**Kick-off: small camera quadcopter drone**

Our retail customers want a ready-to-fly camera drone for hobby beginners of 14 and over. It will be flown in living rooms and, on calm days, in gardens. Plan for 100,000 a year. Factory cost, with battery and camera, should stay under US$15.

**What it must do**
- Hover for 0.11 h (6.6 minutes) on one charge, without blade protection fitted.
- Carry a camera unit of up to 12 g.
- With everything fitted and the battery half charged, give thrust of at least 1.15 times its weight.
- Weigh no more than 150 g with everything fitted.
- Lie in our carton tray: 340 x 340 mm and 100 mm deep, blade protection taken off.
- Take a hard landing of 25 N on one corner, level or tilted.
- Survive a blocked rotor without burning a motor or its wiring.

**What the user needs**
- Blade protection to fit for first flights and leave off later. A 2 N push anywhere on it must not reach the turning blades.
- Camera removed and battery changed without tools.
- Front told from rear at dusk.
- Use at 0 to 40 °C, among house dust and dry grass, with no oiling.

**What it must mate with**
- The USB charging lead that we already pack with other toys: one 3.7 V lithium cell, two-pole socket, 2.0 mm pitch.

**Our shop**
We are a toy moulder with a hand assembly line. Our mould makers handle at most three side cores in a tool. The final line has screwdrivers and small hand presses but no soldering, so every lead must arrive finished and be connected there by hand.

The transmitter is a separate project. Please come back with a layout, the sizing behind it, and a plain list of what is met and what still needs testing.

# The design

**What the rotors have to lift**

1. *Mass.* I design for 115 g without guards. Each rotor then hovers at 0.115 × 9.81 / 4 = 0.28 N. The parts may add up to about 121 g, or 131 g with guards, so I judge climb on 131 g.

2. *Landing.* The brief's 25 N can arrive at one end of a skid or, with the craft tilted, under one rotor.

**Large slow rotors, and a cheap way to turn them**

3. *Propellers of 140 mm on a 165 mm square.* The discs span 165 + 140 = 305 mm and stand 25 mm apart. With the same gap, the 340 mm tray would take 157 mm propellers. Those save about a tenth of the ideal hover power, but need longer arms and use up the tray. Small 60 mm propellers could sit straight on the motors. At the 150 g limit, though, each needs 2.7 W of ideal power against 1.2 W at 140 mm, which spoils the flight time.

4. *Brushed motors with one gear stage.* Brushless motors last longer, but each needs a three-phase controller. A brushed motor needs one transistor and a diode, and the cost aim decides for it. The 7 x 20 mm motor gives 0.85 mN m continuously, while hover at 121 g takes 4.1 mN m at about 4,300 rpm, so direct drive fails. Gears of 54 and 9 teeth would give 0.85 × 6 × 0.9 = 4.6 mN m, which hover with guards and a 12 g camera uses up. A pinion of 8 teeth gives 0.85 × 6.75 × 0.9 = 5.2 mN m, which I rate at 5.1; a main gear of 60 teeth would do much the same, but in wider pods. The peak is 1.0 × 6.75 × 0.9 = 6.1 mN m, which the blades take at 5,200 rpm.

5. *A 3.7 V, 500 mAh cell.* It holds 1.85 Wh. At 16 W in hover that is 0.116 h. The small pinion lowers the motors' current and saves nearly 1 W of that, which I leave as a margin.

**Keeping gear, motor and shaft in line**

6. *One nylon carrier per rotor.* It holds the motor and both shaft bearings, so one moulding sets the 9.3 mm gear centres. Seats in the shells would split that distance between pieces.

7. *Oil-filled bronze bushings.* Ball bearings would cost more, and the 1.47 mm shaft rubs at only 0.40 m/s. Bushing centres are 11 mm apart. Thrust pulls the gear's hub against the lower bushing, which pushes that bushing into its seat. A loose sleeve limits travel the other way; total end play is 0.4 mm.

8. *Heights set by blind bores.* Gear and propeller adapter are pressed until the shaft meets the floor of each bore, so assembly needs no gauge.

**Arms that are also the body**

9. *Two 0.9 mm ABS shells.* A frame under a separate canopy would carry the same loads with more pieces. Here the lower shell carries everything and the upper closes the arms into hollow sections. Thermoformed shells would be cheap to tool but cannot form the bosses and bay walls. Two spars in each arm run past the outer half of the light and across the cover's joint.

10. *Separate motor covers.* A cover comes off to reach its carrier's screw. It also holds the motor down and takes the guard.

**Battery and camera without tools**

11. *One door for both.* The battery lies in the belly behind a hinged, latched door. A 2 mm foam pad, squeezed by 0.6 mm, stops the cell rattling. The camera slides 6 mm onto hooks below the door, past a sprung detent. Its underside is 17.5 mm above the floor.

**Touching down, and touching walls**

12. *Skids.* Each is a polypropylene hoop leaning out 9°. A 25 N load stands 5.2 mm outside the leg's root, where the section modulus is 7.2 mm³: 25 × 5.2 / 7.2 = 18 MPa in sideways bending.

13. *Guards.* A rim of 75 mm inner radius leaves 5 mm to the blade tips. Two pegs and one screw fix each guard. The spokes pass under the blades.

**Current, leads and lights**

14. *A blocked rotor.* From a full cell a stalled motor draws 4.2 V / 0.74 Ω = 5.7 A, but its plug is rated 2 A. The flight board therefore reads each motor's current, holds it to 2 A, and cuts a motor that stays stalled for 0.3 s.

15. *Plugs for the final line.* Each arm carries a motor pair and a light pair, with leads soldered on before the final line. The switch plug has its own series, so it cannot be swapped with a light's. The switch feeds only the logic, lights and camera; with it off, resistors hold the motors' transistors off.

16. *Lights.* Orange lenses in front and green behind cover white LEDs.

**How each family is made**

- Shells, covers, door, camera case: injection-moulded ABS, parted at their seams where possible. Openings in the pull direction avoid most side cores.
- Carrier: moulded PA6 with three side cores, for the motor's windows and the foot's slots.
- Pinion in PA6, main gear and adapter in acetal, moulded: at 400,000 of each a year, cutting teeth is not worthwhile.
- Propellers, guards, skids: moulded polypropylene, which bends before it breaks.
- Lenses: moulded polycarbonate with four hooks.
- Shaft: headed from steel wire, knurled, hardened, ground on the journal.
- Bushings: sintered bronze. Sleeves: cut from stainless tube.
- Battery pad: die-cut foam.
- Bought: motors, cell, plugs, switch, camera electronics and 46 tapping screws. The boards are made to our layout.

**Order of assembly**

1. Press two bushings into each carrier. Press the pinion on the motor and the motor into the carrier.
2. Press the gear on the shaft and pass it up through the bushings, so that the teeth slide into mesh. Add the sleeve and press on the adapter.
3. Fit lenses, light strips, camera socket and switch to the lower shell.
4. Seat and screw down the four drives, then the flight board. Plug in the leads.
5. Screw on the upper shell, then the motor covers, from below.
6. Screw each propeller to the rotor of its hand.
7. Snap in the door, connect and insert the cell, and shut the door. Slide on the camera, plug it in and clip up its aerial.
8. Screw on the skids. Pack the guards loose.

For service, a drive comes out after its propeller, its cover and the upper shell, under which its plug lies. The camera's aerial is unclipped first, since its lead lies over the rear right arm.

**Check against the brief**

- Tray: met, 305 x 305 x 82 mm.
- Mass: about 131 g with guards as drawn. A 12 g camera and the larger cell that hover needs make it 131 + 5 + 6 = 142 g, before the guards and the bay grow and the gears get shields; to be weighed against the 150 g limit.
- Hover time: 0.116 h calculated to an empty cell, so little is spare; to be tested. With the usual fifth kept for landing it is 0.8 × 0.116 = 0.093 h, a miss: the craft needs a cell of at least 0.7 Ah, about 14.5 × 0.2 / 0.5 = 6 g heavier, and a larger bay. With a 12 g camera, hover then takes 16 × (132 / 121)^1.5 = 18.2 W and lasts 0.8 × 0.7 × 3.7 / 18.2 = 0.114 h, again with little to spare.
- Camera up to 12 g: not shown yet. The camera drawn weighs about 7 g, so a 12 g one brings the craft to 136 g; with the cell half charged that leaves 169 / 136 = 1.24 times the weight, and with the larger cell 169 / 142 = 1.19. That is close to the 1.15 asked, so thrust has to be measured at that weight. Its hold on the hooks in a hard landing is to be tested.
- Thrust: the motors' peak allows 197 g at 5,200 rpm, but a half-charged cell doesn't reach it. At full throttle it leaves 3.78 − 1.69 × 0.98 = 2.12 V to turn each motor, so the rotors run at 2.12 × 16,000 / 6.75 = 5,020 rpm and lift 197 × (5,020 / 5,200)² = 184 g. Less 8% shaded by the arms, that is 169 / 131 = 1.29; to be tested. Hover with guards takes 4.4 mN m of the 5.1 mN m continuous rating, and 4.4 × 142 / 131 = 4.8 mN m with a 12 g camera and the larger cell as well. That leaves about 6% on an estimate, so the windings' temperature in 40 °C air has to be worked out and measured.
- Landing, 25 N: to be tested. Sideways bending at the skid's root gives 18 MPa, against polypropylene's yield of about 30 MPa. Bending in the hoop's own plane, the carrier foot and the arm are not worked out, and must be before release. Nothing is sized for a 1 m fall.
- Blocked rotor: the circuit is specified; it and its firmware are to be tested.
- Guard, 2 N: missed. An upward push on the rim's end falls almost wholly on one spoke, which gives an estimated 8 mm/N: 2 N lifts it 16 mm, and the blades turn only 8 mm above it. Inward, the rim's ends give an estimated 2.3 mm/N, so a push takes 4.6 mm of the 5 mm gap; to be tested. A harder knock reaches the blades. The rim overlaps only about the lowest millimetre of the tips, so a thin object above it can touch them. The guard needs a taller rim that covers the tips, set further out on stiffer spokes; its bending under 2 N, inward and upward, has to be worked out, and its weight grows.
- No tools for camera and battery: met in the layout; the hand forces at latch and detent are to be tested.
- Front from rear: met by colour; visibility at dusk to be tested.
- Heat, cold, dust and grass: to be tested. At 0 °C the cell gives less charge and voltage, so hover time and thrust have to be worked out for that too. The bushings need no oiling, but the gears are open below and need a shield, which isn't in the model yet.
- Charging lead: poles and pitch match, two at 2.0 mm; the fit with the existing lead is to be tested.
- Side cores and soldering: met, three at most and none on the final line.
- Cost: not costed; the parts and labour have to be added up against the US$15. Brushed motors, bushings and moulded gears serve it.

**Blades within reach, and too small a cell**

The model that follows still has the guard and the cell that fall short. Both hold up release: the guard for safety, the cell for the flight time. Their changes add weight, and 169 g of thrust allows at most 169 / 1.15 = 147 g, at which hover takes 4.4 × 147 / 131 = 4.9 mN m, nearly all of the motors' 5.1. With a 12 g camera and the larger cell the craft already weighs 142 g. That leaves only 5 g for the larger guards and bay and the gears' shields; mass, thrust and hover time have to be worked out again with all of them.

design.py (build123d, millimetres) builds the pieces and their assembly, and ends with product, the parts list, where each made piece names the folder of its shop programs. Its other words: bodies: what moves as one, the first standing still; joins: how the copies of a body hold; joints: a tree, each at 0 in the pose drawn; after: joints that move first; holds_by: the pair that keeps a setting, or hand, or load; lifted: off the floor for this move; stops: copies that meet at the end of a range; couples: gears, screws, belts and cables; cables: drawn only; order: each copy with the way it comes from, and how far; show: about six seconds of the product at work; beside: lies by the product; limbs: a latch, tab or flap that bends as part of its piece; yearly: how many are made in a year; spec: the ratings, loads, sizes and flows of such a product; drives: what moves each axis; tools: tool points with their payload; balances: it walks, flies, swims or balances. Part 1 of 2:

FILE: design.py
"""Camera quadcopter: two moulded shells, four geared rotors, a battery door that carries the camera, skids and guards.

+x is forward. Pieces of the body are built with the seam of the shells at z = 0; pieces of a pod have their origin on the
rotor's axis, with +x outward along the arm. The transmitter, a controller in a case of its own, is left out."""

from copy import deepcopy
from functools import cache
from math import acos, asin, atan2, copysign, cos, degrees, hypot, pi, radians, sin, sqrt, tan

from build123d import *


# Layout. The arms count front left, rear left, rear right, front right.
ROTOR_PITCH = 165
ARM = ROTOR_PITCH / sqrt(2)
ARMS = (45, 135, 225, 315)
BLADE_ANGLES = (-2, -6, -14, 8)
SEAM = 52  # above the floor
WALL, DRAFT, PLAY = 0.9, 0.7, 0.1
COVE, SHUT_OFF = 0.45, 4  # the radius of inside corners; the lean of edges where the mould's halves shut on each other

# Skin: (along the arm, half width) of the rim, and of the edges of the crown above and the sole below.
WAIST, POD_R, POD_FLAT = 36, 13.5, 8
RIM = ((WAIST / sqrt(2),) * 2, (32, 20.2), (40, 16.6), (50, 14), (60, 12.3), (70, 10.7), (80, 9.5), (88, 9.2), (97, 10), (107, 12.3), (ARM, POD_R))
CROWN = ((17.3, 17.3), (25, 12), (35, 8.8), (50, 6.6), (70, 4.8), (86, 4.3), (97, 5), (107, 6.8), (ARM, POD_FLAT))
SOLE = ((20, 20), (27.5, 14.5), (36, 11), (50, 7.6), (70, 5.5), (86, 4.9), (97, 5.5), (107, 7), (ARM, POD_FLAT))
DOME_Z, POD_TOP, BELLY_Z, POD_BOTTOM = 19, 8, -17, -5.5
TOP = (DOME_Z, POD_TOP, 0, 102, 22, CROWN)  # heights at middle and pod, radii between which it falls, crease angle, edge
BELLY = (BELLY_Z, POD_BOTTOM, 24, 108, 0, SOLE)
ARCH, RIM_DRAFT, BAYS = 0.9, 3, 6  # the crown's fall across an arm; lean at the seam; patches along an arm
LIP_L, LIP_H, LIPS_AT = 3, 1.2, (0.09, 0.22, 0.42, 0.62, 0.74, 0.97)  # short lips inside the seam, by fraction of the rim
COVER_AT = 84  # where the upper shell meets a motor cover
CHEVRON_AT, CHEVRON_PITCH, CHEVRON = (53.6, 10.6), 3.8, (1.6, 1.9, 1.8)  # vents: slot width, sweep, half span
CHEVRON_SLANT = 10
GILL_AT, GILL_PITCH, GILL = (54, 8.6), 2.9, (4, 1.4)  # vents under the arms
TOP_RIBS = ((43, 11), (62, 8), (81, 5.5))  # along the arm, lower edge
RING_R, RING_Z = 7, 14  # the ring under the dome, from which a rib runs into each arm
BELLY_RIBS = ((40.5, -10), (58.5, -8))
SPAR_AT, SPAR_L, SPAR_Y, SPAR_TOP, SPAR_COVE = 87.2, 26.4, 5.55, 2.5, 0.6  # two spars carry an arm across its lens and the cover's joint

# Tapping screws: (diameter, length, pilot, clearance hole, boss)
SMALL, MEDIUM, LONG = [(1.4, length, 1.15, 1.6, 3) for length in (4, 5, 10)]
LARGE, GUARD_SCREW = [(1.7, length, 1.4, 1.9, 3.4) for length in (5, 6)]
LARGE_WELL = 3.6
WELL_D, WELL_FLOOR, WELL_COVE, PILOT_DEPTH, CORED_TO = 3.2, 1, 0.25, 3.8, 5.6  # side bosses are cored up to the wall
SHELL_SCREWS = ((34, 0, 6), (72, 7, -1), (72, -7, -1))  # along, across, height where the bosses meet
COVER_SCREWS = ((102.5, 6.9, -1), (102.5, -6.9, -1))
TIP_AT, TIP_D = 11.5, 3.3  # the screw at the end of a pod
KEEPER, KEEPER_R, KEEPER_ANGLE = (2.6, 1.2), 10.3, 40  # the cover's two ribs that hold the carrier's deck down

# Drive
MODULE, GEAR_TEETH, PINION_TEETH, SHIFT, BACKLASH = 0.3, 54, 8, 0.5, 0.08
CENTRES, RATIO = MODULE * (GEAR_TEETH + PINION_TEETH) / 2, GEAR_TEETH / PINION_TEETH
MOTOR_D, MOTOR_L, MOTOR_SHAFT, MOTOR_SHAFT_L = 7, 20, 1, 5  # 720 coreless motor
DECK_Z, DECK_T, DECK_R, COLLAR_Z = -3, 1, 10.4, -7
SEAT_R, SEAT_TAIL_R = 9.75, 3.5  # the shell's pear-shaped opening
GEAR_Z, GEAR_W, GEAR_HUB, GEAR_HOLES = -6.4, 2, 3.4, (6, 4.7, 2.6)
PINION_Z, PINION_W, TOOTH_LEAD = -7, 3.4, 0.4  # the pinion is pressed flush with the end of the motor's shaft
SHAFT_D, SHAFT_L, JOURNAL_D, SHAFT_TOP_D = 1.6, 28.3, 1.47, 1.4  # the top end passes through the bushings
GRIP, KNURL_GRIP, SEAT_GRIP, END_PLAY, LEAD_IN = 0.05, 0.03, 0.09, 0.2, 0.3
BUSH_D, BUSH_BORE, BUSH_L, UPPER_BUSH_Z = 4, 1.5, 2, 8
SLEEVE_D, SLEEVE_BORE = 2.2, 1.6
TOWER_D, TOWER_TOP, BRIDGE_H, WINDOW_W = 6, 16, 2.5, 4.2
CUP_R, SEAT_H = MOTOR_D / 2 + 1, 3
TAIL_AT, TAIL_W, TAIL_Z = -20.2, 5, -1  # the carrier's screw, its tail and the top of its post
FOOT_Z, FOOT_W, FOOT_SLOT, FOOT_SLOTS_Z = -20, 13, (7, 4), (-10, -15.4)
ADAPTER_Z, ADAPTER_D, HEX_Z, HEX_TOP, HEX_AF = 16.5, 4.8, 17.5, 26.5, 3.7
HOOD_R, HOOD_FROM, HOOD_TO, HOOD_TOP, HOOD_SLOT = 5.8, -17, -8.7, 20, (1.4, 5, 13)
MOTOR_TOP, HOOD_RIB_Y = DECK_Z + DECK_T + MOTOR_L, 2.1

# Propeller: blade rows are (radius, leading edge, trailing edge, angle, thickness)
PROP_D, PROP_Z, HUB_D, HUB_TOP, PROP_SEAT = 140, 28.5, 6.4, 30, 27.9
BLADE_ROOT = ((0, 4.8, -4.8, 0, 2.2), (4.5, 5, -5.2, 7, 2), (9, 5.3, -8.8, 18, 1.5), (14, 5.5, -12.3, 23, 1.2))
BLADE = (BLADE_ROOT[-1], (33, 5.5, -11.2, 20, 1.05), (52, 5.5, -8.6, 15, 0.95), (PROP_D / 2, 5.5, -5.4, 11, 0.85))
CAMBER, EDGE_T, TIP_R = 0.05, 0.6, 2

# Guard: two pegs and a screw go into the three holes of a pod, and its rim then stands level with the blades.
GUARD_HOLES_R, GUARD_HUB = 7, (4.8, 10.4, 115)  # the forked hub's inner and outer radius and half angle
GUARD_PEG, GUARD_PEG_L, GUARD_HUB_T = 1.24, 2.4, 2
GUARD_WALL = (1.2, 6.5)  # the wall on the hub that ties the spokes
GUARD_R, GUARD_SPAN, GUARD_RIM, GUARD_RIM_Z = 76, 46, (2, 4), 18
SPOKE_W, SPOKE_ANGLE = 2, 32
SPOKE_DEPTHS, SPOKE_ROOT_Z, KNEE_Z, KNEE_R, SPOKE_RISE = (5.4, 2.4), 2.8, 9, 5, 66  # depths at hub and rim; the slope from the knee up
GUARD_STACK_AT, GUARD_STACK_ANGLES = (-73, -11), (189, 175, 184, 179)  # they lie loose between the rear rotors
GUARD_SCREWS_AT = (-143, -3)  # packed loose under the guards

# Lights
LENS_AT, LENS_L, LENS_W, LENS_H, LENS_WALL, LENS_SUNK = 75.5, 29, 8.2, 3.2, 1.1, 1.3
HOOK_AT, HOOK_W, HOOK_L, BARB, BARB_ROOM = 9.2, 2.4, 5.4, 0.65, 0.2  # the barbs click in with room to spare
PLATFORM_TOP = WALL + 0.4
LENS_FLAT = 0.4  # on one end of the rim, inside the shell's pocket: it keeps the gate's scar clear of the pocket's wall
STRIP, STRIP_WINDOW, STRIP_PADS = (20, 4.8, 0.8), (16.6, 3.4), (-6.6, 0.85)

# Battery bay and door
CELL, CELL_X, CELL_PLAY = (43, 25, 8), 5.5, 0.5  # 752540 pouch cell as a pack, with its protection board and wrap
BAY_L, BAY_W, BAY_TOP, BAY_WINDOWS = 55, 29.2, -6.6, (8, 15, 11)
STOP_X, STOP_GAP = CELL_X - CELL[0] / 2 - CELL_PLAY, 9  # two walls behind the cell keep the plug off it; its leads pass between them
DOOR_T, DOOR_RAIL_W, DOOR_PLAY, PAD, PAD_AT = 1, 1.5, 0.2, (20, 22, 2), 3.5
HINGE_X, HINGE_Z, PIVOT_D, PIVOT_L, SPRING_L, SLIT, DOOR_OPEN = 25.4, -15.1, 1.8, 1, 13, 1, 96
EAR_R, EAR_FLAT = HINGE_Z - BELLY_Z, 0.5  # a flat on the ears' ends keeps the gate's scar clear of the bay's wall
RAIL_TOP = HINGE_Z + EAR_R
SHOULDER_W, SHOULDER_Z = (BAY_W - CELL[1]) / 2 - CELL_PLAY, RAIL_TOP + 1.5 * PLAY  # above the door's rails the bay narrows to the cell
LATCH_W, LATCH_T, LATCH_ROOT, LATCH_TOP, LATCH_TAB = 8, 1.4, -22.5, -6.4, 2.5
LEDGE_Z, LATCH_BARB, LATCH_SWING, LATCH_LEAN = -15.9, 1, 7.5, 0.9
CELL_SOCKET, CELL_PLUG_PROUD, CELL_PLUG_X = (6, 4, 8.5), 5.5, -20  # on a pigtail, two poles at 2.0 mm pitch
BELLY_SOCKET, BELLY_SOCKET_AT = (5.5, 3.2, 6), (9, 18)  # for the camera's plug, three poles at 1.25 mm pitch

# Flight board and its sockets (length, width, height)
BOARD, BOARD_Z, BOARD_HOLES = (36, 42, 1), -2, (29, 21)
MOTOR_SOCKET, SMALL_SOCKET, CAMERA_SOCKET = (5.9, 4.5, 6), (4.25, 3.2, 4.2), (5.5, 3.2, 4.2)  # JST PH; Molex PicoBlade
SWITCH_SOCKET = (4.5, 3.5, 4.5)  # JST ZH: no other lead fits it, and its plug fits nowhere else
MOTOR_SOCKET_AT, LIGHT_SOCKET_AT, CAMERA_SOCKET_AT, SWITCH_SOCKET_AT = (13.5, 17.5), (5.5, 18.2), (15.2, 0), (-15.2, -3.8)
SUPPLY_PADS, AERIAL_PAD, PLUG_PROUD = ((-13, 5), (-13, 1.2)), (15.5, -5.6), 1.8
CORNERS = ((1, 1), (-1, 1), (-1, -1), (1, -1))
SWITCH, SWITCH_AT, KNOB, SWITCH_TRAVEL = (4.4, 8.6, 4.4), (-31.8, 0, -2.2), (3.6, 2, 1.5), 2  # SK-12D07 slide switch

# Skids
SKID_Y, SKID_PEG_X, SKID_SCREW_X, SKID_Z = 33, 36, 30, -16
SKID_PEG, SKID_PLATE, SKID_BAR, SKID_SPLAY, SKID_L, SKID_ARCH = (2.8, 4), (5.4, 1.6), (3.8, 4.4), 9, 84, 3.5  # the bar is deepest across the hoop

# Camera
CAMERA, CAMERA_AT, CAMERA_UP, CAMERA_DOWN = (42, 24), (0.5, 0, -26), 6.7, 8.5
CAMERA_R, CAMERA_LEAN, CAMERA_WALL = 8, 6, 1
CAMERA_SCREWS, CAMERA_BOARD, CAMERA_BOARD_X, CAMERA_LEAD_X = (-13, 5), (27, 17, 0.8), -4, 9
SENSOR, SENSOR_X, BARREL_D, NOSE_D, NOSE_X = (4, 8, 8), 14, 7, 10, 22.5
LUGS_AT, LUG_L, LUG_Y, LUG_LIP, LUG_T, LUG_SLIDE = (-10.5, 7.5), 5, 4.5, 1.2, 1, 6  # four lugs slide forward into the door's hooks
DETENT_X, DETENT_W, DETENT_CATCH, DETENT_NUB = -15.5, 4.6, 0.5, (1.1, 0.5, 55, 33)  # the nub's height and land, its holding and leading slopes

# The camera's aerial lies at the rear waist, and its lead over the rear right arm.
AERIAL_D, AERIAL_L, AERIAL_AT, AERIAL_TURN, AERIAL_LEAD = 3.6, 22, (-38.6, -8, -16.8), -10, 1.1
CLIPS_AT, CLIP_T, CLIP_MOUTH, CLIP_SLOT, FORK_AT = (17, 20.5), 1.2, 3.1, 6, (12, -20)  # two clips along the sleeve, a fork for the lead
CLIP_END, SPRUE_AT, SPRUE_D = -19, (0, -18.4), 3  # the sprue is clipped level with their ends

UP = (Align.CENTER, Align.CENTER, Align.MIN)
CUT = Mode.SUBTRACT
LEAN, SHADE = tan(radians(DRAFT)), 0.02


def ease(x, start, end):
    """Rises smoothly from 0 at start to 1 at end."""
    return (1 - cos(pi * min(max((x - start) / (end - start), 0), 1))) / 2


def height(form, radius):
    """Height of the skin on the middle line of an arm."""
    middle, pod, start, end = form[:4]
    return middle + (pod - middle) * ease(radius, start, end)


@cache
def guide(points):
    return Edge.make_spline([Vector(p) for p in points], [Vector(1, -1), Vector(1, 0)])


def beside(points, s, inset):
    way = guide(points) % s
    return guide(points) @ s + Vector(way.Y, -way.X) * inset


def section(form, s, inset):
    """Poles of the section at s, 0 at the waist and 1 at the rotor: across the crown, then down the flank to the rim."""
    side, (crease, edge) = (1 if form[0] > 0 else -1), form[4:]
    foot, brow, way = beside(RIM, s, inset), beside(edge, s, 0.3 * inset), guide(edge) % s
    spine = Vector(brow.X + brow.Y * way.Y / way.X, 0)

    def crown(t):
        p = spine + (brow - spine) * t
        return p + Vector(0, 0, height(form, p.length) - side * (ARCH * (t * sin(pi * s)) ** 2 + 1.02 * inset))

    first, last = [(crown(t + 0.001) - crown(t - 0.001)) / 0.006 for t in (0, 1)]
    top, out = crown(1), foot - brow
    fall = asin(-side * last.normalized().Z) + radians(crease) * (1 - ease(s, 0.1, 0.55))
    shoulder = top + (out - Vector(0, 0, side * out.length * tan(fall))) * (0.55 - 0.03 * inset)
    cheek = foot + (Vector(0, 0, side) - out.normalized() * tan(radians(RIM_DRAFT))) * abs(top.Z) / 2
    return [crown(0), crown(0) + first, top - last, top, shoulder, cheek, foot]


@cache
def skin(form, inset=0):
    """The solid on one side of the seam, inset under the outer face: half an arm through its sections, mirrored and turned four times."""
    rows = []
    for s in [k / BAYS for k in range(BAYS + 1)]:
        a, b = max(s - 0.001, 0), min(s + 0.001, 1)
        steps = [(q - p) / (3 * BAYS * (b - a)) for p, q in zip(section(form, a, inset), section(form, b, inset))]
        rows += [[p + step * way for p, step in zip(section(form, s, inset), steps)] for way in (-1, 0, 1)]
    half = [Face.make_bezier_surface([row[j:j + 4] for row in rows[i:i + 4]]) for i in range(1, 3 * BAYS, 3) for j in (0, 3)]
    flank = rows[-2][3:]
    quarter = [[Vector(ARM + p.Y * x, p.Y * y, p.Z) for p in flank] for x, y in ((0, 1), (1, 1), (1, 0))]
    half.append(Face.make_bezier_surface(quarter, [[weight] * 4 for weight in (1, sqrt(0.5), 1)]))
    _, r, z = flank[0]
    flat = Face(Wire([Edge.make_three_point_arc((ARM, r, z), (ARM + r, 0, z), (ARM, -r, z)), Edge.make_line((ARM, -r, z), (ARM, r, z))]))
    arm = [*half, *(face.mirror(Plane.XZ) for face in half), flat]
    dome = Shell([face.rotate(Axis.Z, angle) for angle in ARMS for face in arm])
    return Solid(Shell([*dome.faces(), Face(Wire([e for e in dome.edges() if abs((e @ 0.5).Z) < 0.001]))]))


def post(d, tip, root, mode=Mode.ADD):
    """A boss or cored hole, d across at height tip, that widens by the draft toward height root."""
    ends = (d / 2, d / 2 + abs(root - tip) * LEAN)
    with Locations((0, 0, min(tip, root))):
        Cone(*(ends if tip < root else ends[::-1]), abs(root - tip), align=UP, mode=mode)


def pilot(d, mouth, bottom, mode=Mode.SUBTRACT):
    """A cored hole that is d across at its mouth."""
    post(d - 2 * abs(mouth - bottom) * LEAN, bottom, mouth, mode)


def rod(d, low, high, mode=Mode.ADD):
    """A straight pin or seat between two heights."""
    with Locations((0, 0, low)):
        Cylinder(d / 2, high - low, align=UP, mode=mode)


def mouth(d, z, way, size=LEAD_IN, mode=Mode.SUBTRACT):
    """The lead-in of a bore that opens at height z, upward for way 1 and downward for -1."""
    with Locations((0, 0, z - way * size / 2)):
        Cone(*(d / 2, d / 2 + size)[::way], size, mode=mode)


def drafted(outline, root, tip, mode=Mode.ADD, draft=DRAFT):
    """The outline at height root, extruded to height tip and narrowing toward it."""
    face = Face(outline.face().outer_wire())
    solid = Solid.extrude_taper(face, face.normal_at() * abs(tip - root), draft)
    add((solid if face.normal_at().Z * (tip - root) > 0 else solid.mirror(Plane.XY)).translate((0, 0, root)), mode=mode)


def oblong(length, width, r=0):
    with BuildSketch() as outline:
        if r == width / 2:
            SlotOverall(length, width)
        else:
            RectangleRounded(length, width, r) if r else Rectangle(length, width)
    return outline.sketch


def block(length, width, tip, root, mode=Mode.ADD, r=0):
    """A rib or pocket of that size at height tip, that widens by the draft toward height root."""
    more = abs(root - tip) * LEAN
    drafted(oblong(length + 2 * more, width + 2 * more, r and r + more), root, tip, mode)


def pear(r, tail_r):
    """Two circles and their tangents: r about the rotor, tail_r about the motor."""
    lean = (r - tail_r) / CENTRES
    x, y = -lean, sqrt(1 - lean * lean)
    a, b, c, d = (r * x, r * y), (r * x, -r * y), (tail_r * x - CENTRES, -tail_r * y), (tail_r * x - CENTRES, tail_r * y)
    with BuildSketch() as outline:
        with BuildLine():
            ThreePointArc(a, (r, 0), b)
            Line(b, c)
            ThreePointArc(c, (-CENTRES - tail_r, 0), d)
            Line(d, a)
        make_face()
    return outline.sketch


def on_arms(part):
    return [deepcopy(part).rotate(Axis.Z, angle) for angle in ARMS]


def at_pod(part):
    """A part of the body, seen from the front left pod."""
    return part.rotate(Axis.Z, -ARMS[0]).translate((-ARM, 0, 0))


def tied_boss(d, x, y, tip, root, mode=Mode.ADD, flat=PLAY):
    """A screw boss; one that stands off the middle line runs out into the side wall."""
    with Locations((x, y)):
        if y:
            with Locations((0, copysign(d / 2, y))):
                block(d, 2 * d, tip, root, mode, d / 2 - flat)
        else:
            post(d, tip, root, mode)


def arm_room(form, inset=WALL):
    """The quarter of a shell's hollow that holds one arm, along +x."""
    with BuildPart() as room:
        add(skin(form, inset).rotate(Axis.Z, -ARMS[0]))
        with Locations(Rot(0, 0, -ARMS[0])):
            Box(ARM, ARM, ARM, align=(Align.MIN, Align.MIN, Align.CENTER), mode=Mode.INTERSECT)
    return room.part


def roots(room):
    """The corners that the rib or boss last cut out of a room makes with its walls; the seam and the cuts between the arms are no walls."""
    return [edge for edge in room.edges(Select.NEW) for x, y, z in [edge @ 0.5] if min(abs(z), abs(x - abs(y))) > 0.001]


LENS_ENDS = [height(BELLY, LENS_AT + way * LENS_L / 2) for way in (-1, 1)]
LENS_TILT = degrees(atan2(LENS_ENDS[1] - LENS_ENDS[0], LENS_L))
LENS_SEAT = Pos(LENS_AT, 0, sum(LENS_ENDS) / 2 + LENS_SUNK) * Rot(0, -LENS_TILT, 0)
HOOKS = [(x * HOOK_AT, y) for x, y in CORNERS]
WELL_BOSS = WELL_D + 2 * WALL


@cache
def chevrons():
    """The six vents of an arm, cored from above."""
    width, sweep, span = CHEVRON
    with BuildSketch() as outline:
        Polygon((0, -span), (sweep, 0), (0, span), (-width, span), (sweep - width, 0), (-width, -span), align=None)
    with BuildPart() as vents:
        with Locations(Location(CHEVRON_AT, -CHEVRON_SLANT)), GridLocations(CHEVRON_PITCH, 0, 3, 1):
            drafted(outline.sketch, height(TOP, CHEVRON_AT[0]), 0)
        mirror(about=Plane.XZ)
    return vents.part


def between_covers():
    """What the motor covers leave to the upper shell."""
    with BuildPart() as middle:
        with Locations(Rot(0, 0, ARMS[0])):
            drafted(oblong(2 * (COVER_AT - PLAY), 2 * (COVER_AT - PLAY)), 0, DOME_Z + 1)
    return middle.part


def make_upper_shell():
    with BuildPart() as arm:  # the room between an arm's bosses and ribs
        add(arm_room(TOP))
        for x, y, z in SHELL_SCREWS:
            tied_boss(SMALL[4], x, y, z, DOME_Z + 1, CUT, 2 * PLAY)
            fillet(roots(arm), COVE)
        for x, z in TOP_RIBS:
            with Locations((x, 0)):
                block(WALL, 40, z, DOME_Z + 1, CUT)
            fillet(roots(arm), COVE)
        with BuildPart(mode=CUT), Locations(Rot(0, 0, 180)):
            post(2 * RING_R, RING_Z, DOME_Z)
            pilot(2 * (RING_R - WALL), RING_Z, DOME_Z)
        fillet(roots(arm), COVE)
        start, end = RING_R - WALL / 2, SHELL_SCREWS[0][0]
        with Locations(((start + end) / 2, 0)):
            block(end - start, WALL, RING_Z, DOME_Z + 1, CUT)
        fillet(roots(arm), COVE)
    with BuildPart() as room:
        add(on_arms(arm.part))
        with Locations((SWITCH_AT[0] - 2, 0)):  # holds the switch down
            block(6, WALL, 0, DOME_Z, CUT)
        fillet(roots(room), COVE)
    with BuildPart() as pilots:
        for x, y, z in SHELL_SCREWS:
            with Locations((x, y)):
                pilot(SMALL[2], max(z, 0), CORED_TO if y else z + 2 * PILOT_DEPTH, Mode.ADD)
    with BuildPart() as shell:
        add(skin(TOP))
        add(room.part, mode=CUT)
        add(on_arms(chevrons()) + on_arms(pilots.part), mode=CUT)
        add(between_covers(), mode=Mode.INTERSECT)
        add(on_arms(spigots(SHELL_SCREWS[1:])))
    return shell.part


def spigots(screws):
    """The ends of the upper bosses, which reach below the seam."""
    with BuildPart() as ends:
        for x, y, z in screws:
            with Locations((x, y)):
                rod(SMALL[4] - PLAY, z, 0)
                rod(SMALL[2], z, 0, CUT)
    return ends.part


def hood(inset):
    """The half-round cap over a motor, open toward the rotor."""
    r = HOOD_R - inset
    with BuildPart() as cap:
        with Locations((HOOD_FROM + HOOD_R + 5, 0)):
            drafted(oblong(2 * r + 10, 2 * r, r), 6 - 4 * inset, HOOD_TOP - inset)
        fillet(cap.faces().sort_by(Axis.Z)[-1].edges(), 1.5 - inset)
        split(bisect_by=Plane((HOOD_TO, 0, HOOD_TOP), z_dir=(1, 0, tan(radians(SHUT_OFF)))), keep=Keep.BOTTOM)  # the mouth leans
    return cap.part


def hood_slots():
    width, tall, z = HOOD_SLOT
    with BuildPart() as slots:
        with BuildSketch(Plane.XZ):
            with Locations((HOOD_FROM + HOOD_R + 0.6, z)):
                SlotOverall(tall, width, rotation=90)
        extrude(amount=40, both=True)
    return slots.part


def guard_holes():
    with BuildPart() as holes:
        with PolarLocations(GUARD_HOLES_R, 3, -90, 270):
            pilot(GUARD_SCREW[2], POD_TOP + 0.5, POD_TOP - 4.5, Mode.ADD)
            mouth(GUARD_SCREW[2] - PLAY, POD_TOP + PLAY, 1, LEAD_IN + PLAY / 2, Mode.ADD)
    return holes.part


def make_motor_cover():
    screws = [(x - ARM, y, z) for x, y, z in COVER_SCREWS]
    with BuildPart() as room:  # bosses
        add(at_pod(skin(TOP, WALL)))
        with BuildPart(mode=CUT):
            for x, y, z in screws:
                tied_boss(SMALL[4], x, y, z, POD_TOP + 1)
            with Locations((TIP_AT + 1, 0)):
                block(SMALL[4] + 2, SMALL[4], -1, POD_TOP + 1, r=SMALL[4] / 2 - PLAY)
            with PolarLocations(GUARD_HOLES_R, 3, -90, 270):
                post(LARGE[4], POD_TOP - 4, POD_TOP + 1)
            with PolarLocations(KEEPER_R + 1, 2, -KEEPER_ANGLE, 4 * KEEPER_ANGLE):
                block(KEEPER[0] + 2.2, KEEPER[1] + 0.2, 0, POD_TOP + 1)
    with BuildPart() as cover:
        add(at_pod(skin(TOP)))
        add(room.part, mode=CUT)
        with Locations((COVER_AT - ARM + PLAY, 0)):
            Box(60, 40, 40, align=(Align.MIN, Align.CENTER, Align.CENTER), mode=Mode.INTERSECT)
        add([spigots(screws), hood(0)])
        with PolarLocations(KEEPER_R, 2, -KEEPER_ANGLE, 4 * KEEPER_ANGLE):
            block(*KEEPER, DECK_Z + DECK_T, 0)
        add([hood(WALL), hood_slots()], mode=CUT)
        rib = HOOD_R - WALL / 2 - HOOD_RIB_Y
        with Locations((-CENTRES - PLAY, 0)), GridLocations(0, 2 * HOOD_RIB_Y + rib, 1, 2):  # keep the motor in its seat, clear of its leads
            block(WALL, rib - WALL / 2, MOTOR_TOP + PLAY / 2, HOOD_TOP - WALL / 2)
        extrude(Pos(0, 0, 2) * pear(TOWER_D / 2 + 0.6, CUP_R + 0.35), POD_TOP, mode=CUT)
        with Locations(*[screw[:2] for screw in screws]):
            pilot(SMALL[2], 0, CORED_TO)
        with Locations((TIP_AT, 0)):
            pilot(SMALL[2], 0, PILOT_DEPTH)
        add(guard_holes(), mode=CUT)
    return cover.part


@cache
def gills():
    """The vents under an arm, cored from below."""
    with BuildPart() as vents:
        with Locations(Location(GILL_AT, -CHEVRON_SLANT)), Locations(*[Location((k * GILL_PITCH - 3.5, 0), 65) for k in range(3)]):
            drafted(oblong(*GILL, GILL[1] / 2), BELLY_Z + 1, -5)
        mirror(about=Plane.XZ)
    return vents.part


def lips(inset):
    """Places along both rims of an arm."""
    spots = [(beside(RIM, s, inset), guide(RIM) % s) for s in LIPS_AT]
    return Locations(*[Location((p.X, side * p.Y), side * degrees(atan2(way.Y, way.X))) for p, way in spots for side in (-1, 1)])


def spars():
    with BuildPart() as pair:
        with Locations((SPAR_AT, 0)), GridLocations(0, 2 * SPAR_Y, 1, 2):
            block(SPAR_L, WALL, SPAR_TOP, BELLY_Z)
    return pair.part


def between_spars():
    """An arm's room with the spars alone. It lies a shade deeper than the wall, so that their rounded roots run out into it."""
    with BuildPart() as room:
        add(arm_room(BELLY, WALL - SHADE))
        add(spars(), mode=CUT)
        fillet([edge for edge in roots(room) if abs((edge % 0.5).X) > 0.9], SPAR_COVE)
    return room.part


def spar_feet():
    """The rounded corners between the spars and the platform, in the lens's coordinates."""
    corner = Vector(SPAR_Y - WALL / 2 - (SPAR_TOP - LENS_SEAT.position.Z) * LEAN + 2 * SHADE, PLATFORM_TOP - SHADE)
    with BuildPart() as feet:
        with BuildSketch(Plane.YZ.offset(-2)):
            with Locations(corner):
                Rectangle(2 * COVE, 2 * COVE)
            with Locations(corner + (-COVE, COVE)):
                Circle(COVE, mode=CUT)
        extrude(amount=LENS_L / 2 - 0.5)
        mirror(about=Plane.XZ)
    return feet.part


def lower_arm_room():
    """The room between what stands inside an arm of the lower shell."""
    with BuildPart() as arm:
        add(arm_room(BELLY))
        for x, z in BELLY_RIBS:
            with Locations((x, 0)):
                block(WALL, 40, z, BELLY_Z - 1, CUT)
            fillet(roots(arm), COVE)
        with Locations((ARM + TAIL_AT, 0)):
            post(SMALL[4], TAIL_Z, BELLY_Z, CUT)
        fillet(roots(arm), COVE)
        with Locations(LENS_SEAT):  # a tilted platform for the lens below and the light strip above
            drafted(oblong(LENS_L + 4, LENS_W + 3.6, 4), -2, PLATFORM_TOP, CUT, LENS_TILT + 2)
        for x, y, z in SHELL_SCREWS + COVER_SCREWS:
            tied_boss(WELL_BOSS, x, y, z, BELLY_Z - 1, CUT)
            fillet(roots(arm), COVE)
        add(between_spars(), mode=Mode.INTERSECT)
        with BuildPart(mode=CUT):
            with lips(WALL + 0.2):
                block(LIP_L, 2 * WALL + 0.2, 0, BELLY_Z)
            with Locations((ARM, 0)):
                drafted(pear(POD_R - 1, SEAT_TAIL_R + 1.5), COLLAR_Z - 1, DECK_Z)
                with Locations((TIP_AT + 1, 0)):
                    block(TIP_D + 2, TIP_D, 0, COLLAR_Z, r=TIP_D / 2 - PLAY)
            with Locations(LENS_SEAT):
                add(spar_feet())
                for x, side in HOOKS:
                    with Locations((x, side * (LENS_W / 2 + 0.18 + WALL / 2))):
                        add(sloped(HOOK_W + 0.8, WALL, HOOK_L, 0))
    return arm.part


def sloped(length, width, tip, root):
    """A rib or slot whose ends lean enough to leave the mould from the tilted platform."""
    tall = abs(root - tip)
    with BuildPart() as rib:
        for z, more in ((tip, 0), (root, 2 * tall)):
            with BuildSketch(Plane.XY.offset(z)):
                Rectangle(length + more * tan(radians(LENS_TILT + 2)), width + more * LEAN)
        loft(ruled=True)
    return rib.part


@cache
def arm_pockets():
    """What is sunk into an arm of the lower shell from outside."""
    with BuildPart() as cuts:
        for x, y, z in SHELL_SCREWS + COVER_SCREWS:
            with Locations((x, y)):
                post(WELL_D, z - WELL_FLOOR, BELLY_Z - 1)
                fillet(cuts.edges(Select.LAST).sort_by(Axis.Z)[-1], WELL_COVE)
                rod(SMALL[3], z - WELL_FLOOR, z)
        with Locations((ARM, 0)):
            more = (DECK_Z - COLLAR_Z) * LEAN
            drafted(pear(SEAT_R + more, SEAT_TAIL_R + more), COLLAR_Z, DECK_Z)
            with Locations((TIP_AT, 0)):
                post(SMALL[3], 0, COLLAR_Z)
        with Locations(LENS_SEAT):
            more = 0.3 + 4 * tan(radians(LENS_TILT + 1))
            drafted(oblong(LENS_L + more, LENS_W + more, (LENS_W + more) / 2), -2, 0, draft=LENS_TILT + 1)
    return cuts.part


@cache
def arm_windows():
    """The openings in a lens's platform and the pilot of the carrier's screw."""
    with BuildPart() as cuts:
        with Locations(LENS_SEAT):
            with Locations((0, 0, WALL)):
                drafted(oblong(STRIP[0] + 0.6, STRIP[1] + 0.6), 0.8, 0, draft=LENS_TILT + 1)
                drafted(oblong(STRIP_WINDOW[0] + 0.4, STRIP_WINDOW[1] + 0.4), 0, -WALL, draft=LENS_TILT + 1)
            for x, side in HOOKS:
                with Locations((x, side * (LENS_W / 2 - 1.3))):
                    add(sloped(HOOK_W + 0.6, 2.8, 0, 2 * WALL))
        with Locations((ARM + TAIL_AT, 0)):
            pilot(SMALL[2], TAIL_Z, TAIL_Z - PILOT_DEPTH, Mode.ADD)
    return cuts.part


def shoulders(wall):
    """The steps in the bay's long walls, seen from the bay or, a wall further out, from inside the shell."""
    with BuildPart() as steps:
        with Locations((STOP_X - WALL / 2 + wall + BAY_L / 2, 0)), GridLocations(0, BAY_W + 2 * wall, 1, 2):
            block(BAY_L, 2 * SHOULDER_W, SHOULDER_Z + wall, BAY_TOP + wall)
    return steps.part


@cache
def bay_pockets():
    """The battery bay with its stops, and the sockets for the skids."""
    with BuildPart() as cuts:
        block(BAY_L, BAY_W, BAY_TOP, BELLY_Z - 1, r=0.5)
        with Locations((STOP_X - WALL / 2 - PLAY, 0)), GridLocations(0, BAY_W, 1, 2):  # behind the cell; the door's rails shut against these
            block(WALL, BAY_W - STOP_GAP, RAIL_TOP, BAY_TOP, CUT)
        add(shoulders(0), mode=CUT)
        fillet([edge for edge in cuts.edges() if edge.center().X > STOP_X - PLAY and edge.center().Z > SHOULDER_Z + 1 and (abs(edge.center().Y) > CELL[1] / 2 or edge.center().X > CELL_X)], COVE)
        with GridLocations(2 * SKID_PEG_X, 2 * SKID_Y, 2, 2):
            pilot(SKID_PEG[0] + 2 * PLAY, SKID_Z, SKID_Z + SKID_PEG[1] + 0.3, Mode.ADD)
        with GridLocations(2 * SKID_SCREW_X, 2 * SKID_Y, 2, 2):
            pilot(LARGE[2], SKID_Z, SKID_Z + PILOT_DEPTH + 0.4, Mode.ADD)
    return cuts.part


def latch_window():
    """The slot in the bay's rear wall, on whose sill the latch catches. It widens upward."""
    with BuildPart() as window:
        for z in (LEDGE_Z, BAY_TOP + WALL):
            back, flare = LATCH_BARB + 2 * PLAY + (z - LEDGE_Z) * LEAN, (z - LEDGE_Z) * tan(radians(SHUT_OFF))
            with BuildSketch(Plane.XY.offset(z)):
                with Locations((-BAY_L / 2 - back, 0)):
                    Rectangle(back + flare, LATCH_W + 1 + 2 * flare, align=(Align.MIN, Align.CENTER))
        loft(ruled=True)
    return window.part


@cache
def bay_windows():
    """Openings for the cell's leads, the latch, the door's pivots, the socket and the switch, and the pilots of the board's screws."""
    length, width, pitch = BAY_WINDOWS
    with BuildPart() as cuts:
        with Locations((CELL_X, 0)), GridLocations(pitch, 0, 3, 1):
            block(length, width, BAY_TOP, BAY_TOP + WALL, r=1.5)
        front = STOP_X - WALL - 3 * PLAY
        with Locations(((front - BAY_L / 2) / 2, 0)):  # behind the cell the roof is open, and the leads fold up into the body
            block(front + BAY_L / 2, BAY_W, BAY_TOP, BAY_TOP + WALL, r=0.5)
        with Locations((STOP_X, 0)):
            block(6, STOP_GAP - 1, BAY_TOP, BAY_TOP + WALL, r=1)
        add(latch_window())
        with Locations((-BAY_L / 2, 0)):  # and through the switch's cradle above it
            block(2 * (LATCH_BARB + 2 * PLAY + (BAY_TOP + WALL - LEDGE_Z) * LEAN), 1.5 * LATCH_W, BAY_TOP + WALL, 0)
        with Locations((HINGE_X, 0)), GridLocations(0, BAY_W + PIVOT_L, 1, 2):
            block(PIVOT_D + 1.5 * PLAY, PIVOT_L + 0.2, HINGE_Z - PIVOT_D / 2 - PLAY, BAY_TOP + 2)
        with Locations(BELLY_SOCKET_AT):
            block(BELLY_SOCKET[0] + PLAY / 2, BELLY_SOCKET[1] + PLAY / 2, BELLY_Z - 0.5, BELLY_Z + BELLY_SOCKET[2])
        with GridLocations(*BOARD_HOLES, 2, 2):
            pilot(SMALL[2], BOARD_Z, BOARD_Z - PILOT_DEPTH, Mode.ADD)
        with Locations(SWITCH_AT):
            block(SWITCH[0] + PLAY, SWITCH[1] + PLAY, -SWITCH[2] / 2, SWITCH[2] / 2)
            with Locations((-SWITCH[0], 0, -KNOB[2] / 2 - 0.2)):
                Box(SWITCH[0], KNOB[1] + SWITCH_TRAVEL + 0.6, 5, align=UP)
    return cuts.part


def skid_pads():
    return GridLocations(SKID_PEG_X + SKID_SCREW_X, 2 * SKID_Y, 2, 2)


def aerial_clips():
    """Two clips under the rear waist take the aerial's sleeve, and a fork on the belly pinches its lead."""
    jaw = AERIAL_D / 2 + WALL
    with BuildPart() as clips:
        with Locations(Location(AERIAL_AT, (0, 0, AERIAL_TURN))), Locations(*[(0, y) for y in CLIPS_AT]):
            with Locations((1, 0)):
                block(2 * jaw + 2, CLIP_T - 2 * PLAY, CLIP_END - AERIAL_AT[2], -AERIAL_AT[2])
            with Locations(Rot(90, 0, 0)):
                Cylinder(AERIAL_D / 2, 2 * CLIP_T, mode=CUT)
            Box(CLIP_MOUTH, 2 * CLIP_T, 2 * CLIP_SLOT, mode=CUT)
        with Locations(FORK_AT), GridLocations(0, AERIAL_LEAD + CLIP_T - PLAY, 1, 2):
            block(2 * CLIP_T, CLIP_T, CLIP_END, BELLY_Z + WALL / 2)
    return clips.part


def make_lower_shell():
    with BuildPart() as bay:
        block(BAY_L + 2 * WALL, BAY_W + 2 * WALL, BAY_TOP + WALL, BELLY_Z - 1, r=0.5 + WALL)
        add(shoulders(WALL), mode=CUT)
        with Locations(BELLY_SOCKET_AT):
            block(BELLY_SOCKET[0] + 2 * WALL + 0.2, BELLY_SOCKET[1] + 2 * WALL + 0.2, BELLY_Z + 4, BELLY_Z - 1, r=WALL)
    with BuildPart() as room:
        add(on_arms(lower_arm_room()))
        add(bay.part, mode=CUT)
        fillet(roots(room), COVE)
        block(WALL, 2 * WAIST, -10, BELLY_Z - 1, CUT)
        fillet(roots(room), COVE)
        with Locations((SWITCH_AT[0] - 0.5, 0)), GridLocations(0, SWITCH[1] - 0.2, 1, 2):  # the switch's cradle
            block(SWITCH[0] + 2 * WALL + 3.3, 2.3, -0.5, BELLY_Z, CUT)
        fillet(roots(room), COVE)
        with GridLocations(*BOARD_HOLES, 2, 2):
            post(SMALL[4], BOARD_Z, BAY_TOP, CUT)
        fillet(roots(room), COVE)
        with BuildPart(mode=CUT):
            with GridLocations(0, BAY_W + 1.4, 1, 2), Locations((HINGE_X, 0)):
                block(PIVOT_D + 2 * WALL + 0.2, 3, SHOULDER_Z + WALL, BELLY_Z - 1)
            with GridLocations(2 * SKID_PEG_X, 2 * SKID_Y, 2, 2):
                post(SKID_PEG[0] + 2 * WALL + 2 * PLAY, SKID_Z + SKID_PEG[1] + 0.3 + WALL, BELLY_Z)
            with GridLocations(2 * SKID_SCREW_X, 2 * SKID_Y, 2, 2):
                post(LARGE[4], SKID_Z + PILOT_DEPTH + 0.4 + WALL, BELLY_Z)
    with BuildPart() as collar:  # the ring round the gear, the stub at the tip, and what rises above the seam
        with Locations((ARM, 0)):
            drafted(pear(SEAT_R + WALL + PLAY, SEAT_TAIL_R + WALL + PLAY), DECK_Z - 0.5, COLLAR_Z)
            with Locations((TIP_AT, 0)):
                post(TIP_D - 0.2, COLLAR_Z, -1.5)
        x, y, z = SHELL_SCREWS[0]
        with Locations((x, y)):
            post(WELL_BOSS, z, 0)
        add(split(spars(), Plane.XY, mode=Mode.PRIVATE))
        with lips(1.5 * WALL + 0.25):
            block(LIP_L - 0.4, WALL, LIP_H, 0)
    with BuildPart() as shell:
        add([skin(BELLY), aerial_clips()])
        with Locations(SPRUE_AT):
            post(SPRUE_D, CLIP_END, BELLY_Z + WALL / 2)
        add(room.part, mode=CUT)
        add(on_arms(collar.part))
        with skid_pads():
            length = SKID_PEG_X - SKID_SCREW_X + SKID_PLATE[0]
            block(length, SKID_PLATE[0], SKID_Z, SKID_Z + 2.6, r=SKID_PLATE[0] / 2 - PLAY)
        add([bay_pockets(), *on_arms(arm_pockets()), *on_arms(gills())], mode=CUT)
        add([bay_windows(), *on_arms(arm_windows())], mode=CUT)
    return shell.part


def foot_slots():
    with BuildPart() as slots:
        with BuildSketch(Plane.YZ.offset(6.5)):
            with Locations(*[(0, z) for z in FOOT_SLOTS_Z]):
                RectangleRounded(*FOOT_SLOT, 1.5)
        extrude(amount=40)
    return slots.part


def make_motor_carrier():
    """Deck, motor cup, bearing tower, tail and foot in one piece. The seats of motor and bushings are tight enough to stay so in damp air and with the motor hot.."""
    deck_top, spigot_r, ring_r = DECK_Z + DECK_T, SEAT_R - PLAY, SEAT_R - PLAY - 1.15
    with BuildPart() as foot:
        with BuildSketch(Plane.XZ):
            lean = (DECK_Z - FOOT_Z) * LEAN
            Polygon((ring_r, DECK_Z), (ring_r + lean, FOOT_Z), (spigot_r - lean, FOOT_Z), (spigot_r, DECK_Z), align=None)
        revolve(axis=Axis.Z)
        with BuildSketch(Plane.YZ) as face:
            Polygon((-FOOT_W / 2, DECK_Z), (0.5 - FOOT_W / 2, FOOT_Z), (FOOT_W / 2 - 0.5, FOOT_Z), (FOOT_W / 2, DECK_Z), align=None)
            fillet(face.vertices().group_by(Axis.Y)[0], 3.5)
        extrude(amount=SEAT_R, mode=Mode.INTERSECT)
        add(foot_slots(), mode=CUT)
    with BuildPart() as gusset:
        with BuildSketch(Plane.XZ):
            with BuildLine():
                Polyline((2.5, 6), (2.5, DECK_Z), (ring_r + 0.5, DECK_Z), (ring_r + 0.5, deck_top))
                RadiusArc((ring_r + 0.5, deck_top), (2.5, 6), 11)
            make_face()
        extrude(amount=WALL, both=True)
        block(3 * DECK_R, 0.7, TOWER_TOP / 2, DECK_Z, Mode.INTERSECT)
    with BuildPart() as seat:  # the motor's room: a closed seat below, and three ribs that grip its can above
        rod(MOTOR_D - SEAT_GRIP, deck_top, deck_top + SEAT_H)
        post(MOTOR_D + PLAY / 2, deck_top + SEAT_H, TOWER_TOP)
        with Locations(*[Rot(0, 0, angle) * Pos(MOTOR_D / 2 + 0.6 - GRIP, 0) for angle in (0, 145, 215)]):
            rod(1.2, deck_top + SEAT_H, deck_top + MOTOR_L / 2, CUT)
    with BuildPart() as carrier:
        with BuildSketch(Plane.XY.offset(DECK_Z)):
            add(pear(DECK_R, CUP_R + 0.3))
            with Locations(((TAIL_AT - CENTRES) / 2, 0)):
                Rectangle(-TAIL_AT - CENTRES, TAIL_W - 1)
            Circle(ring_r, mode=CUT)
            Circle(TOWER_D / 2 + 0.3)
            with Locations((-CENTRES, 0)):
                Circle(CUP_R + 0.3)
            with Locations((-CENTRES / 2, 0)):
                Rectangle(CENTRES, 2)
            with Locations((TIP_AT + 1, 0)):
                SlotOverall(TIP_D + 2.4, TIP_D + 0.4, mode=CUT)
        extrude(amount=DECK_T)
        with BuildSketch(Plane.XY.offset(DECK_Z)):  # the spigot that centres it in the pod
            add(pear(spigot_r, SEAT_TAIL_R - PLAY))
            add(pear(ring_r, SEAT_TAIL_R - PLAY - 1.15), mode=CUT)
        extrude(amount=-1, taper=5)
        add(foot.part)
        post(TOWER_D, TOWER_TOP, deck_top)
        with Locations((-CENTRES, 0)):
            post(2 * CUP_R, TOWER_TOP, deck_top)
        with Locations((-CENTRES / 2, 0)):
            block(CENTRES, 1, TOWER_TOP, deck_top)
        extrude(Pos(0, 0, TOWER_TOP) * pear(TOWER_D / 2 - PLAY, CUP_R - 0.2), -BRIDGE_H)
        with PolarLocations(0, 3, -70, 210):
            add(gusset.part)
        with Locations(((TAIL_AT - CENTRES - 2) / 2, 0)):
            block(-TAIL_AT - CENTRES - 2, WALL, TAIL_Z + WELL_FLOOR, deck_top)
        with Locations((TAIL_AT, 0)):
            post(TAIL_W, TAIL_Z + WELL_FLOOR, DECK_Z)
            post(SMALL[4] + 2 * PLAY, TAIL_Z, DECK_Z, CUT)
            rod(SMALL[3], TAIL_Z, TOWER_TOP, CUT)
        with Locations((-CENTRES, 0)):
            add(seat.part, mode=CUT)
            rod(4, DECK_Z, deck_top, CUT)
            with Locations((0, 0, deck_top + SEAT_H)):
                Box(WINDOW_W, 4 * CUP_R, TOWER_TOP - BRIDGE_H - deck_top - SEAT_H, align=UP, mode=CUT)
        post(SLEEVE_D, UPPER_BUSH_Z, DECK_Z, CUT)
        for z in (DECK_Z, UPPER_BUSH_Z):
            rod(BUSH_D - SEAT_GRIP, z, z + BUSH_L, CUT)
        post(BUSH_D + PLAY, UPPER_BUSH_Z + BUSH_L, TOWER_TOP, CUT)
        mouths = [e for e in carrier.edges().filter_by(GeomType.CIRCLE) if e.is_closed and (abs(e.arc_center.Z - TOWER_TOP) < 0.01 or abs(e.radius - (BUSH_D - SEAT_GRIP) / 2) < 0.001 and abs(e.arc_center.Z - DECK_Z) < 0.01)]
        chamfer(mouths, 0.3)
    return carrier.part


def involute(teeth, shift, addendum):
    """The outline of a 20 degree spur gear, with a tooth on +x."""
    pitch, pressure = MODULE * teeth / 2, radians(20)
    base, root, tip = pitch * cos(pressure), pitch + MODULE * (shift - 1.35), pitch + MODULE * (shift + addendum)
    thickness = MODULE * (pi / 2 + 2 * shift * tan(pressure)) - BACKLASH / 2

    def half_angle(r):
        roll = acos(min(base / r, 1))
        return thickness / (2 * pitch) + tan(pressure) - pressure - tan(roll) + roll

    def point(r, angle):
        return (r * cos(angle), r * sin(angle))

    up, down = [[point(r, way * half_angle(r)) for r in (root, (root + tip) / 2, tip)] for way in (-1, 1)]
    with BuildLine() as tooth:
        ThreePointArc(*up)
        Line(up[-1], down[-1])
        ThreePointArc(*down)
        Line(down[0], point(root, 2 * pi / teeth - half_angle(root)))
    return Face(Wire([edge.rotate(Axis.Z, 360 * k / teeth) for k in range(teeth) for edge in tooth.edges()]))


def tooth_lead(teeth, shift, end, way):
    """The ring that chamfers the ends of the teeth at that height, so that they slide into mesh."""
    tip = MODULE * (teeth / 2 + shift + 1)
    with BuildPart() as ring:
        with BuildSketch(Plane.XZ):
            Polygon((tip - TOOTH_LEAD, end), (tip + TOOTH_LEAD, end), (tip + TOOTH_LEAD, end - 2 * way * TOOTH_LEAD), align=None)
        revolve(axis=Axis.Z)
    return ring.part


def make_main_gear():
    """The shaft is pressed to the floor of its blind bore."""
    count, radius, d = GEAR_HOLES
    with BuildPart() as gear:
        extrude(Pos(0, 0, GEAR_Z) * involute(GEAR_TEETH, -SHIFT, 0.95), GEAR_W, dir=(0, 0, 1))
        add(tooth_lead(GEAR_TEETH, -SHIFT, GEAR_Z + GEAR_W, 1), mode=CUT)
        rod(MODULE * (GEAR_TEETH - 9.5), GEAR_Z + 1, GEAR_Z + GEAR_W, CUT)
        rod(GEAR_HUB, COLLAR_Z - WALL, DECK_Z - END_PLAY)
        chamfer(gear.faces().sort_by(Axis.Z)[0].edges(), LEAD_IN)
        with PolarLocations(radius, count):
            rod(d, GEAR_Z, GEAR_Z + GEAR_W, CUT)
        rod(SHAFT_D - KNURL_GRIP, COLLAR_Z, DECK_Z, CUT)
        mouth(SHAFT_D - KNURL_GRIP, DECK_Z - END_PLAY, 1, LEAD_IN - PLAY)
    return gear.part


def make_pinion():
    with BuildPart() as pinion:
        extrude(Pos(0, 0, PINION_Z) * involute(PINION_TEETH, SHIFT, 0.8), PINION_W, dir=(0, 0, 1))
        add(tooth_lead(PINION_TEETH, SHIFT, PINION_Z, -1), mode=CUT)
        rod(MOTOR_SHAFT - KNURL_GRIP, PINION_Z, PINION_Z + PINION_W, CUT)
        mouth(MOTOR_SHAFT - KNURL_GRIP, PINION_Z + PINION_W, 1, LEAD_IN / 2)
    return pinion.part


def make_rotor_shaft():
    """Cross-knurled at both ends, hardened, and ground between them."""
    with BuildPart() as shaft:
        rod(SHAFT_D, COLLAR_Z, DECK_Z - END_PLAY)
        rod(JOURNAL_D, DECK_Z - END_PLAY, ADAPTER_Z)
        rod(SHAFT_TOP_D, ADAPTER_Z, COLLAR_Z + SHAFT_L)
        chamfer([face.edge() for face in shaft.faces().sort_by(Axis.Z)[::len(shaft.faces()) - 1]], 0.2)
    return shaft.part


def make_bushing():
    """Porous bronze, sized and filled with oil."""
    with BuildPart() as bushing:
        rod(BUSH_D, 0, BUSH_L)
        chamfer(bushing.edges().filter_by(GeomType.CIRCLE), 0.2)
        rod(BUSH_BORE, 0, BUSH_L, CUT)
        for z, way in ((0, -1), (BUSH_L, 1)):
            mouth(BUSH_BORE, z, way, PLAY)
    return bushing.part


def make_spacer_sleeve():
    with BuildPart() as sleeve:
        rod(SLEEVE_D, UPPER_BUSH_Z + BUSH_L + END_PLAY, ADAPTER_Z)
        rod(SLEEVE_BORE, UPPER_BUSH_Z, ADAPTER_Z, CUT)
    return sleeve.part


def hexagon(across):
    with BuildSketch() as outline:
        RegularPolygon(across / 2, 6, major_radius=False)
    return outline.sketch


def make_propeller_adapter():
    with BuildPart() as adapter:
        rod(ADAPTER_D, ADAPTER_Z, HEX_Z)
        drafted(hexagon(HEX_AF), HEX_Z, HEX_TOP)
        chamfer(adapter.faces().sort_by(Axis.Z)[-1].edges(), 0.3)
        rod(SHAFT_TOP_D - KNURL_GRIP, ADAPTER_Z, COLLAR_Z + SHAFT_L, CUT)  # the floor of this bore sets the rotor's end play
        mouth(SHAFT_TOP_D - KNURL_GRIP, ADAPTER_Z, -1, LEAD_IN - PLAY)
        rod(LARGE[2], PROP_SEAT - LARGE[1] - 0.7, HEX_TOP, CUT)
    return adapter.part


def camber_line(row):
    """Trailing edge, middle and leading edge of a blade's section."""
    r, lead, trail, angle, _ = row
    rise = CAMBER * (lead - trail) * min(r / BLADE[0][0], 1)
    return [Vector(r, y, PROP_Z + (y - 2) * tan(radians(angle)) + up) for y, up in ((trail, 0), ((lead + trail) / 2, rise), (lead, 0))]


def blade_section(row):
    lifts = [Vector(0, 0, t / 2 / cos(radians(row[3]))) for t in (EDGE_T, row[4], EDGE_T)]
    back, face = [[p + lift * way for p, lift in zip(camber_line(row), lifts)] for way in (1, -1)]
    return Face(Wire([Edge.make_three_point_arc(*back), Edge.make_line(back[2], face[2]), Edge.make_three_point_arc(*face[::-1]), Edge.make_line(face[0], back[0])]))

def make_propeller_ccw():
    with BuildPart() as blade:
        for rows in (BLADE_ROOT, BLADE):
            loft([blade_section(row) for row in rows])
        with BuildSketch() as tip:  # rounds the corners of the tip
            Polygon((-1, -20), (PROP_D / 2 - 10, -20), (PROP_D / 2 - 4, BLADE[-1][2] - 1.2), (PROP_D / 2 - 0.2, BLADE[-1][2] + 0.6), (PROP_D / 2 - 0.2, BLADE[-1][1] - 0.6), (PROP_D / 2 - 4, BLADE[-1][1] + 0.6), (-1, 20), align=None)
            fillet(tip.vertices().group_by(Axis.X)[-1], TIP_R)
        extrude(amount=2 * HUB_TOP, mode=Mode.INTERSECT)
    with BuildPart() as propeller:
        with PolarLocations(0, 2):
            add(blade.part)
        post(HUB_D, HEX_Z + PLAY, PROP_Z)
        post(HUB_D - 1, HUB_TOP, PROP_Z)
        drafted(hexagon(HEX_AF + PLAY), HEX_Z, HEX_TOP, CUT)
        rod(LARGE[3], HEX_TOP, PROP_SEAT, CUT)
        post(LARGE_WELL, PROP_SEAT, HUB_TOP + 1, CUT)
    return propeller.part


def make_propeller_cw():
    with BuildPart() as propeller:
        add(mirror(make_propeller_ccw(), Plane.XZ, mode=Mode.PRIVATE))
    return propeller.part


KNEE_X = GUARD_R - (GUARD_RIM_Z - KNEE_Z) / tan(radians(SPOKE_RISE))


def spoke_path():
    """From the hub's wall, rising under the blades to a knee beyond their tips, and steeply up to the rim."""
    with BuildLine(Plane.XZ) as path:
        FilletPolyline((GUARD_HUB[1] - GUARD_WALL[0] / 2, SPOKE_ROOT_Z), (KNEE_X, KNEE_Z), (GUARD_R, GUARD_RIM_Z), radius=KNEE_R)
    return path.wire()


def make_guard():
    inner, outer, span = GUARD_HUB
    with BuildPart() as spoke:
        path = spoke_path()
        for end, depth in enumerate(SPOKE_DEPTHS):
            with BuildSketch(Plane(path @ end, x_dir=(path % end).cross(Vector(0, 1, 0)), z_dir=path % end)):
                Ellipse(depth / 2, SPOKE_W / 2)
        sweep(path=path, multisection=True)
    with BuildPart() as guard:
        thick, tall = GUARD_WALL
        with BuildSketch(Plane.XZ.rotated((0, 0, -span))):
            Polygon((inner, 0), (outer, 0), (outer, SPOKE_ROOT_Z), (outer - PLAY / 2, tall), (outer - thick + PLAY, tall), (outer - thick, GUARD_HUB_T), (inner, GUARD_HUB_T), align=None)
        revolve(axis=Axis.Z, revolution_arc=2 * span)
        with BuildSketch(Plane.XZ):  # the wall falls away toward the ends of the fork
            Polygon((-outer, GUARD_HUB_T), (-GUARD_HUB_T, GUARD_HUB_T), (GUARD_HOLES_R, tall), (-outer, tall), align=None)
        extrude(amount=outer + 1, both=True, mode=CUT)
        with BuildSketch(Plane.XZ.rotated((0, 0, -GUARD_SPAN))):
            with Locations((GUARD_R, GUARD_RIM_Z)):
                SlotOverall(*GUARD_RIM[::-1], rotation=90)
        revolve(axis=Axis.Z, revolution_arc=2 * GUARD_SPAN)
        with PolarLocations(0, 3, -SPOKE_ANGLE, 3 * SPOKE_ANGLE):
            add(spoke.part)
        with PolarLocations(GUARD_HOLES_R, 2, 90):
            post(GUARD_PEG, -GUARD_PEG_L, 0)
        chamfer(guard.edges().group_by(Axis.Z)[0], LEAD_IN)
        with Locations((GUARD_HOLES_R, 0)):
            rod(LARGE[3], -1, GUARD_HUB_T + 1, CUT)
    return guard.part


def make_lens():
    """A hollow cap with four tapered hooks."""
    with BuildPart() as lens:
        for inset, mode in ((0, Mode.ADD), (LENS_WALL, CUT)):
            with BuildPart(mode=mode) as cap:
                drafted(oblong(LENS_L - 2 * inset, LENS_W - 2 * inset, LENS_W / 2 - inset), 0, inset - LENS_H, draft=2)
                fillet(cap.faces().sort_by(Axis.Z)[0].edges(), 2.6 - inset)
                split(bisect_by=Plane((LENS_L / 2 - LENS_FLAT - inset, 0, 0), z_dir=(1, 0, -tan(radians(2)))), keep=Keep.BOTTOM)
        side, root, lean = LENS_W / 2 - 0.02, LENS_W / 2 - LENS_WALL + 0.02, HOOK_L * LEAN
        neck, catch = side + lean, HOOK_L + BARB_ROOM
        with BuildPart(mode=Mode.PRIVATE) as hook:
            with BuildSketch(Plane.YZ):
                Polygon((root, 0), (side, 0), (neck, catch), (neck + BARB, catch), (neck + BARB, catch + 0.3), (neck, catch + 1.5), (root + 1.3 * lean, catch + 1.5), align=None)
            extrude(amount=HOOK_W / 2, both=True)
            drafted(oblong(HOOK_W, 2 * LENS_W), 0, 2 * HOOK_L, Mode.INTERSECT, SHUT_OFF)
        with GridLocations(2 * HOOK_AT, 0, 2, 1), PolarLocations(0, 2):
            add(hook.part)
    return lens.part


def make_light_strip():
    with BuildPart() as strip:
        Box(*STRIP, align=UP)
    return strip.part


def make_flight_board():
    with BuildPart() as board:
        with BuildSketch():
            RectangleRounded(*BOARD[:2], 1.5)
            with GridLocations(*BOARD_HOLES, 2, 2):
                Circle(SMALL[3] / 2, mode=CUT)
        extrude(amount=BOARD[2])
    return board.part


DOOR_REAR, DOOR_W, HOOK_Z = DOOR_PLAY - BAY_L / 2, BAY_W - 2 * DOOR_PLAY, CAMERA_AT[2] + CAMERA_UP + PLAY
LUGS = [(x, side) for x in LUGS_AT for side in (-1, 1)]


def hook_windows():
    """The room over the lips of the door's hooks, open through its plate."""
    with BuildPart() as windows:
        with Locations(*[(CAMERA_AT[0] + x, side * (LUG_Y + PLAY + LUG_LIP / 2), HOOK_Z + LUG_T) for x, side in LUGS]):
            Box(LUG_L, LUG_LIP, BELLY_Z + DOOR_T - HOOK_Z - LUG_T, align=UP)
    return windows.part


def latch_flanks():
    """The latch is widest on the plate's inner face, and narrows above and below it."""
    with BuildPart() as flanks:
        for tip, draft in ((LATCH_TOP + 1, SHUT_OFF), (BELLY_Z - LATCH_TAB - 1, DRAFT)):
            drafted(oblong(2 * BAY_L, LATCH_W), BELLY_Z + DOOR_T, tip, draft=draft)
    return flanks.part
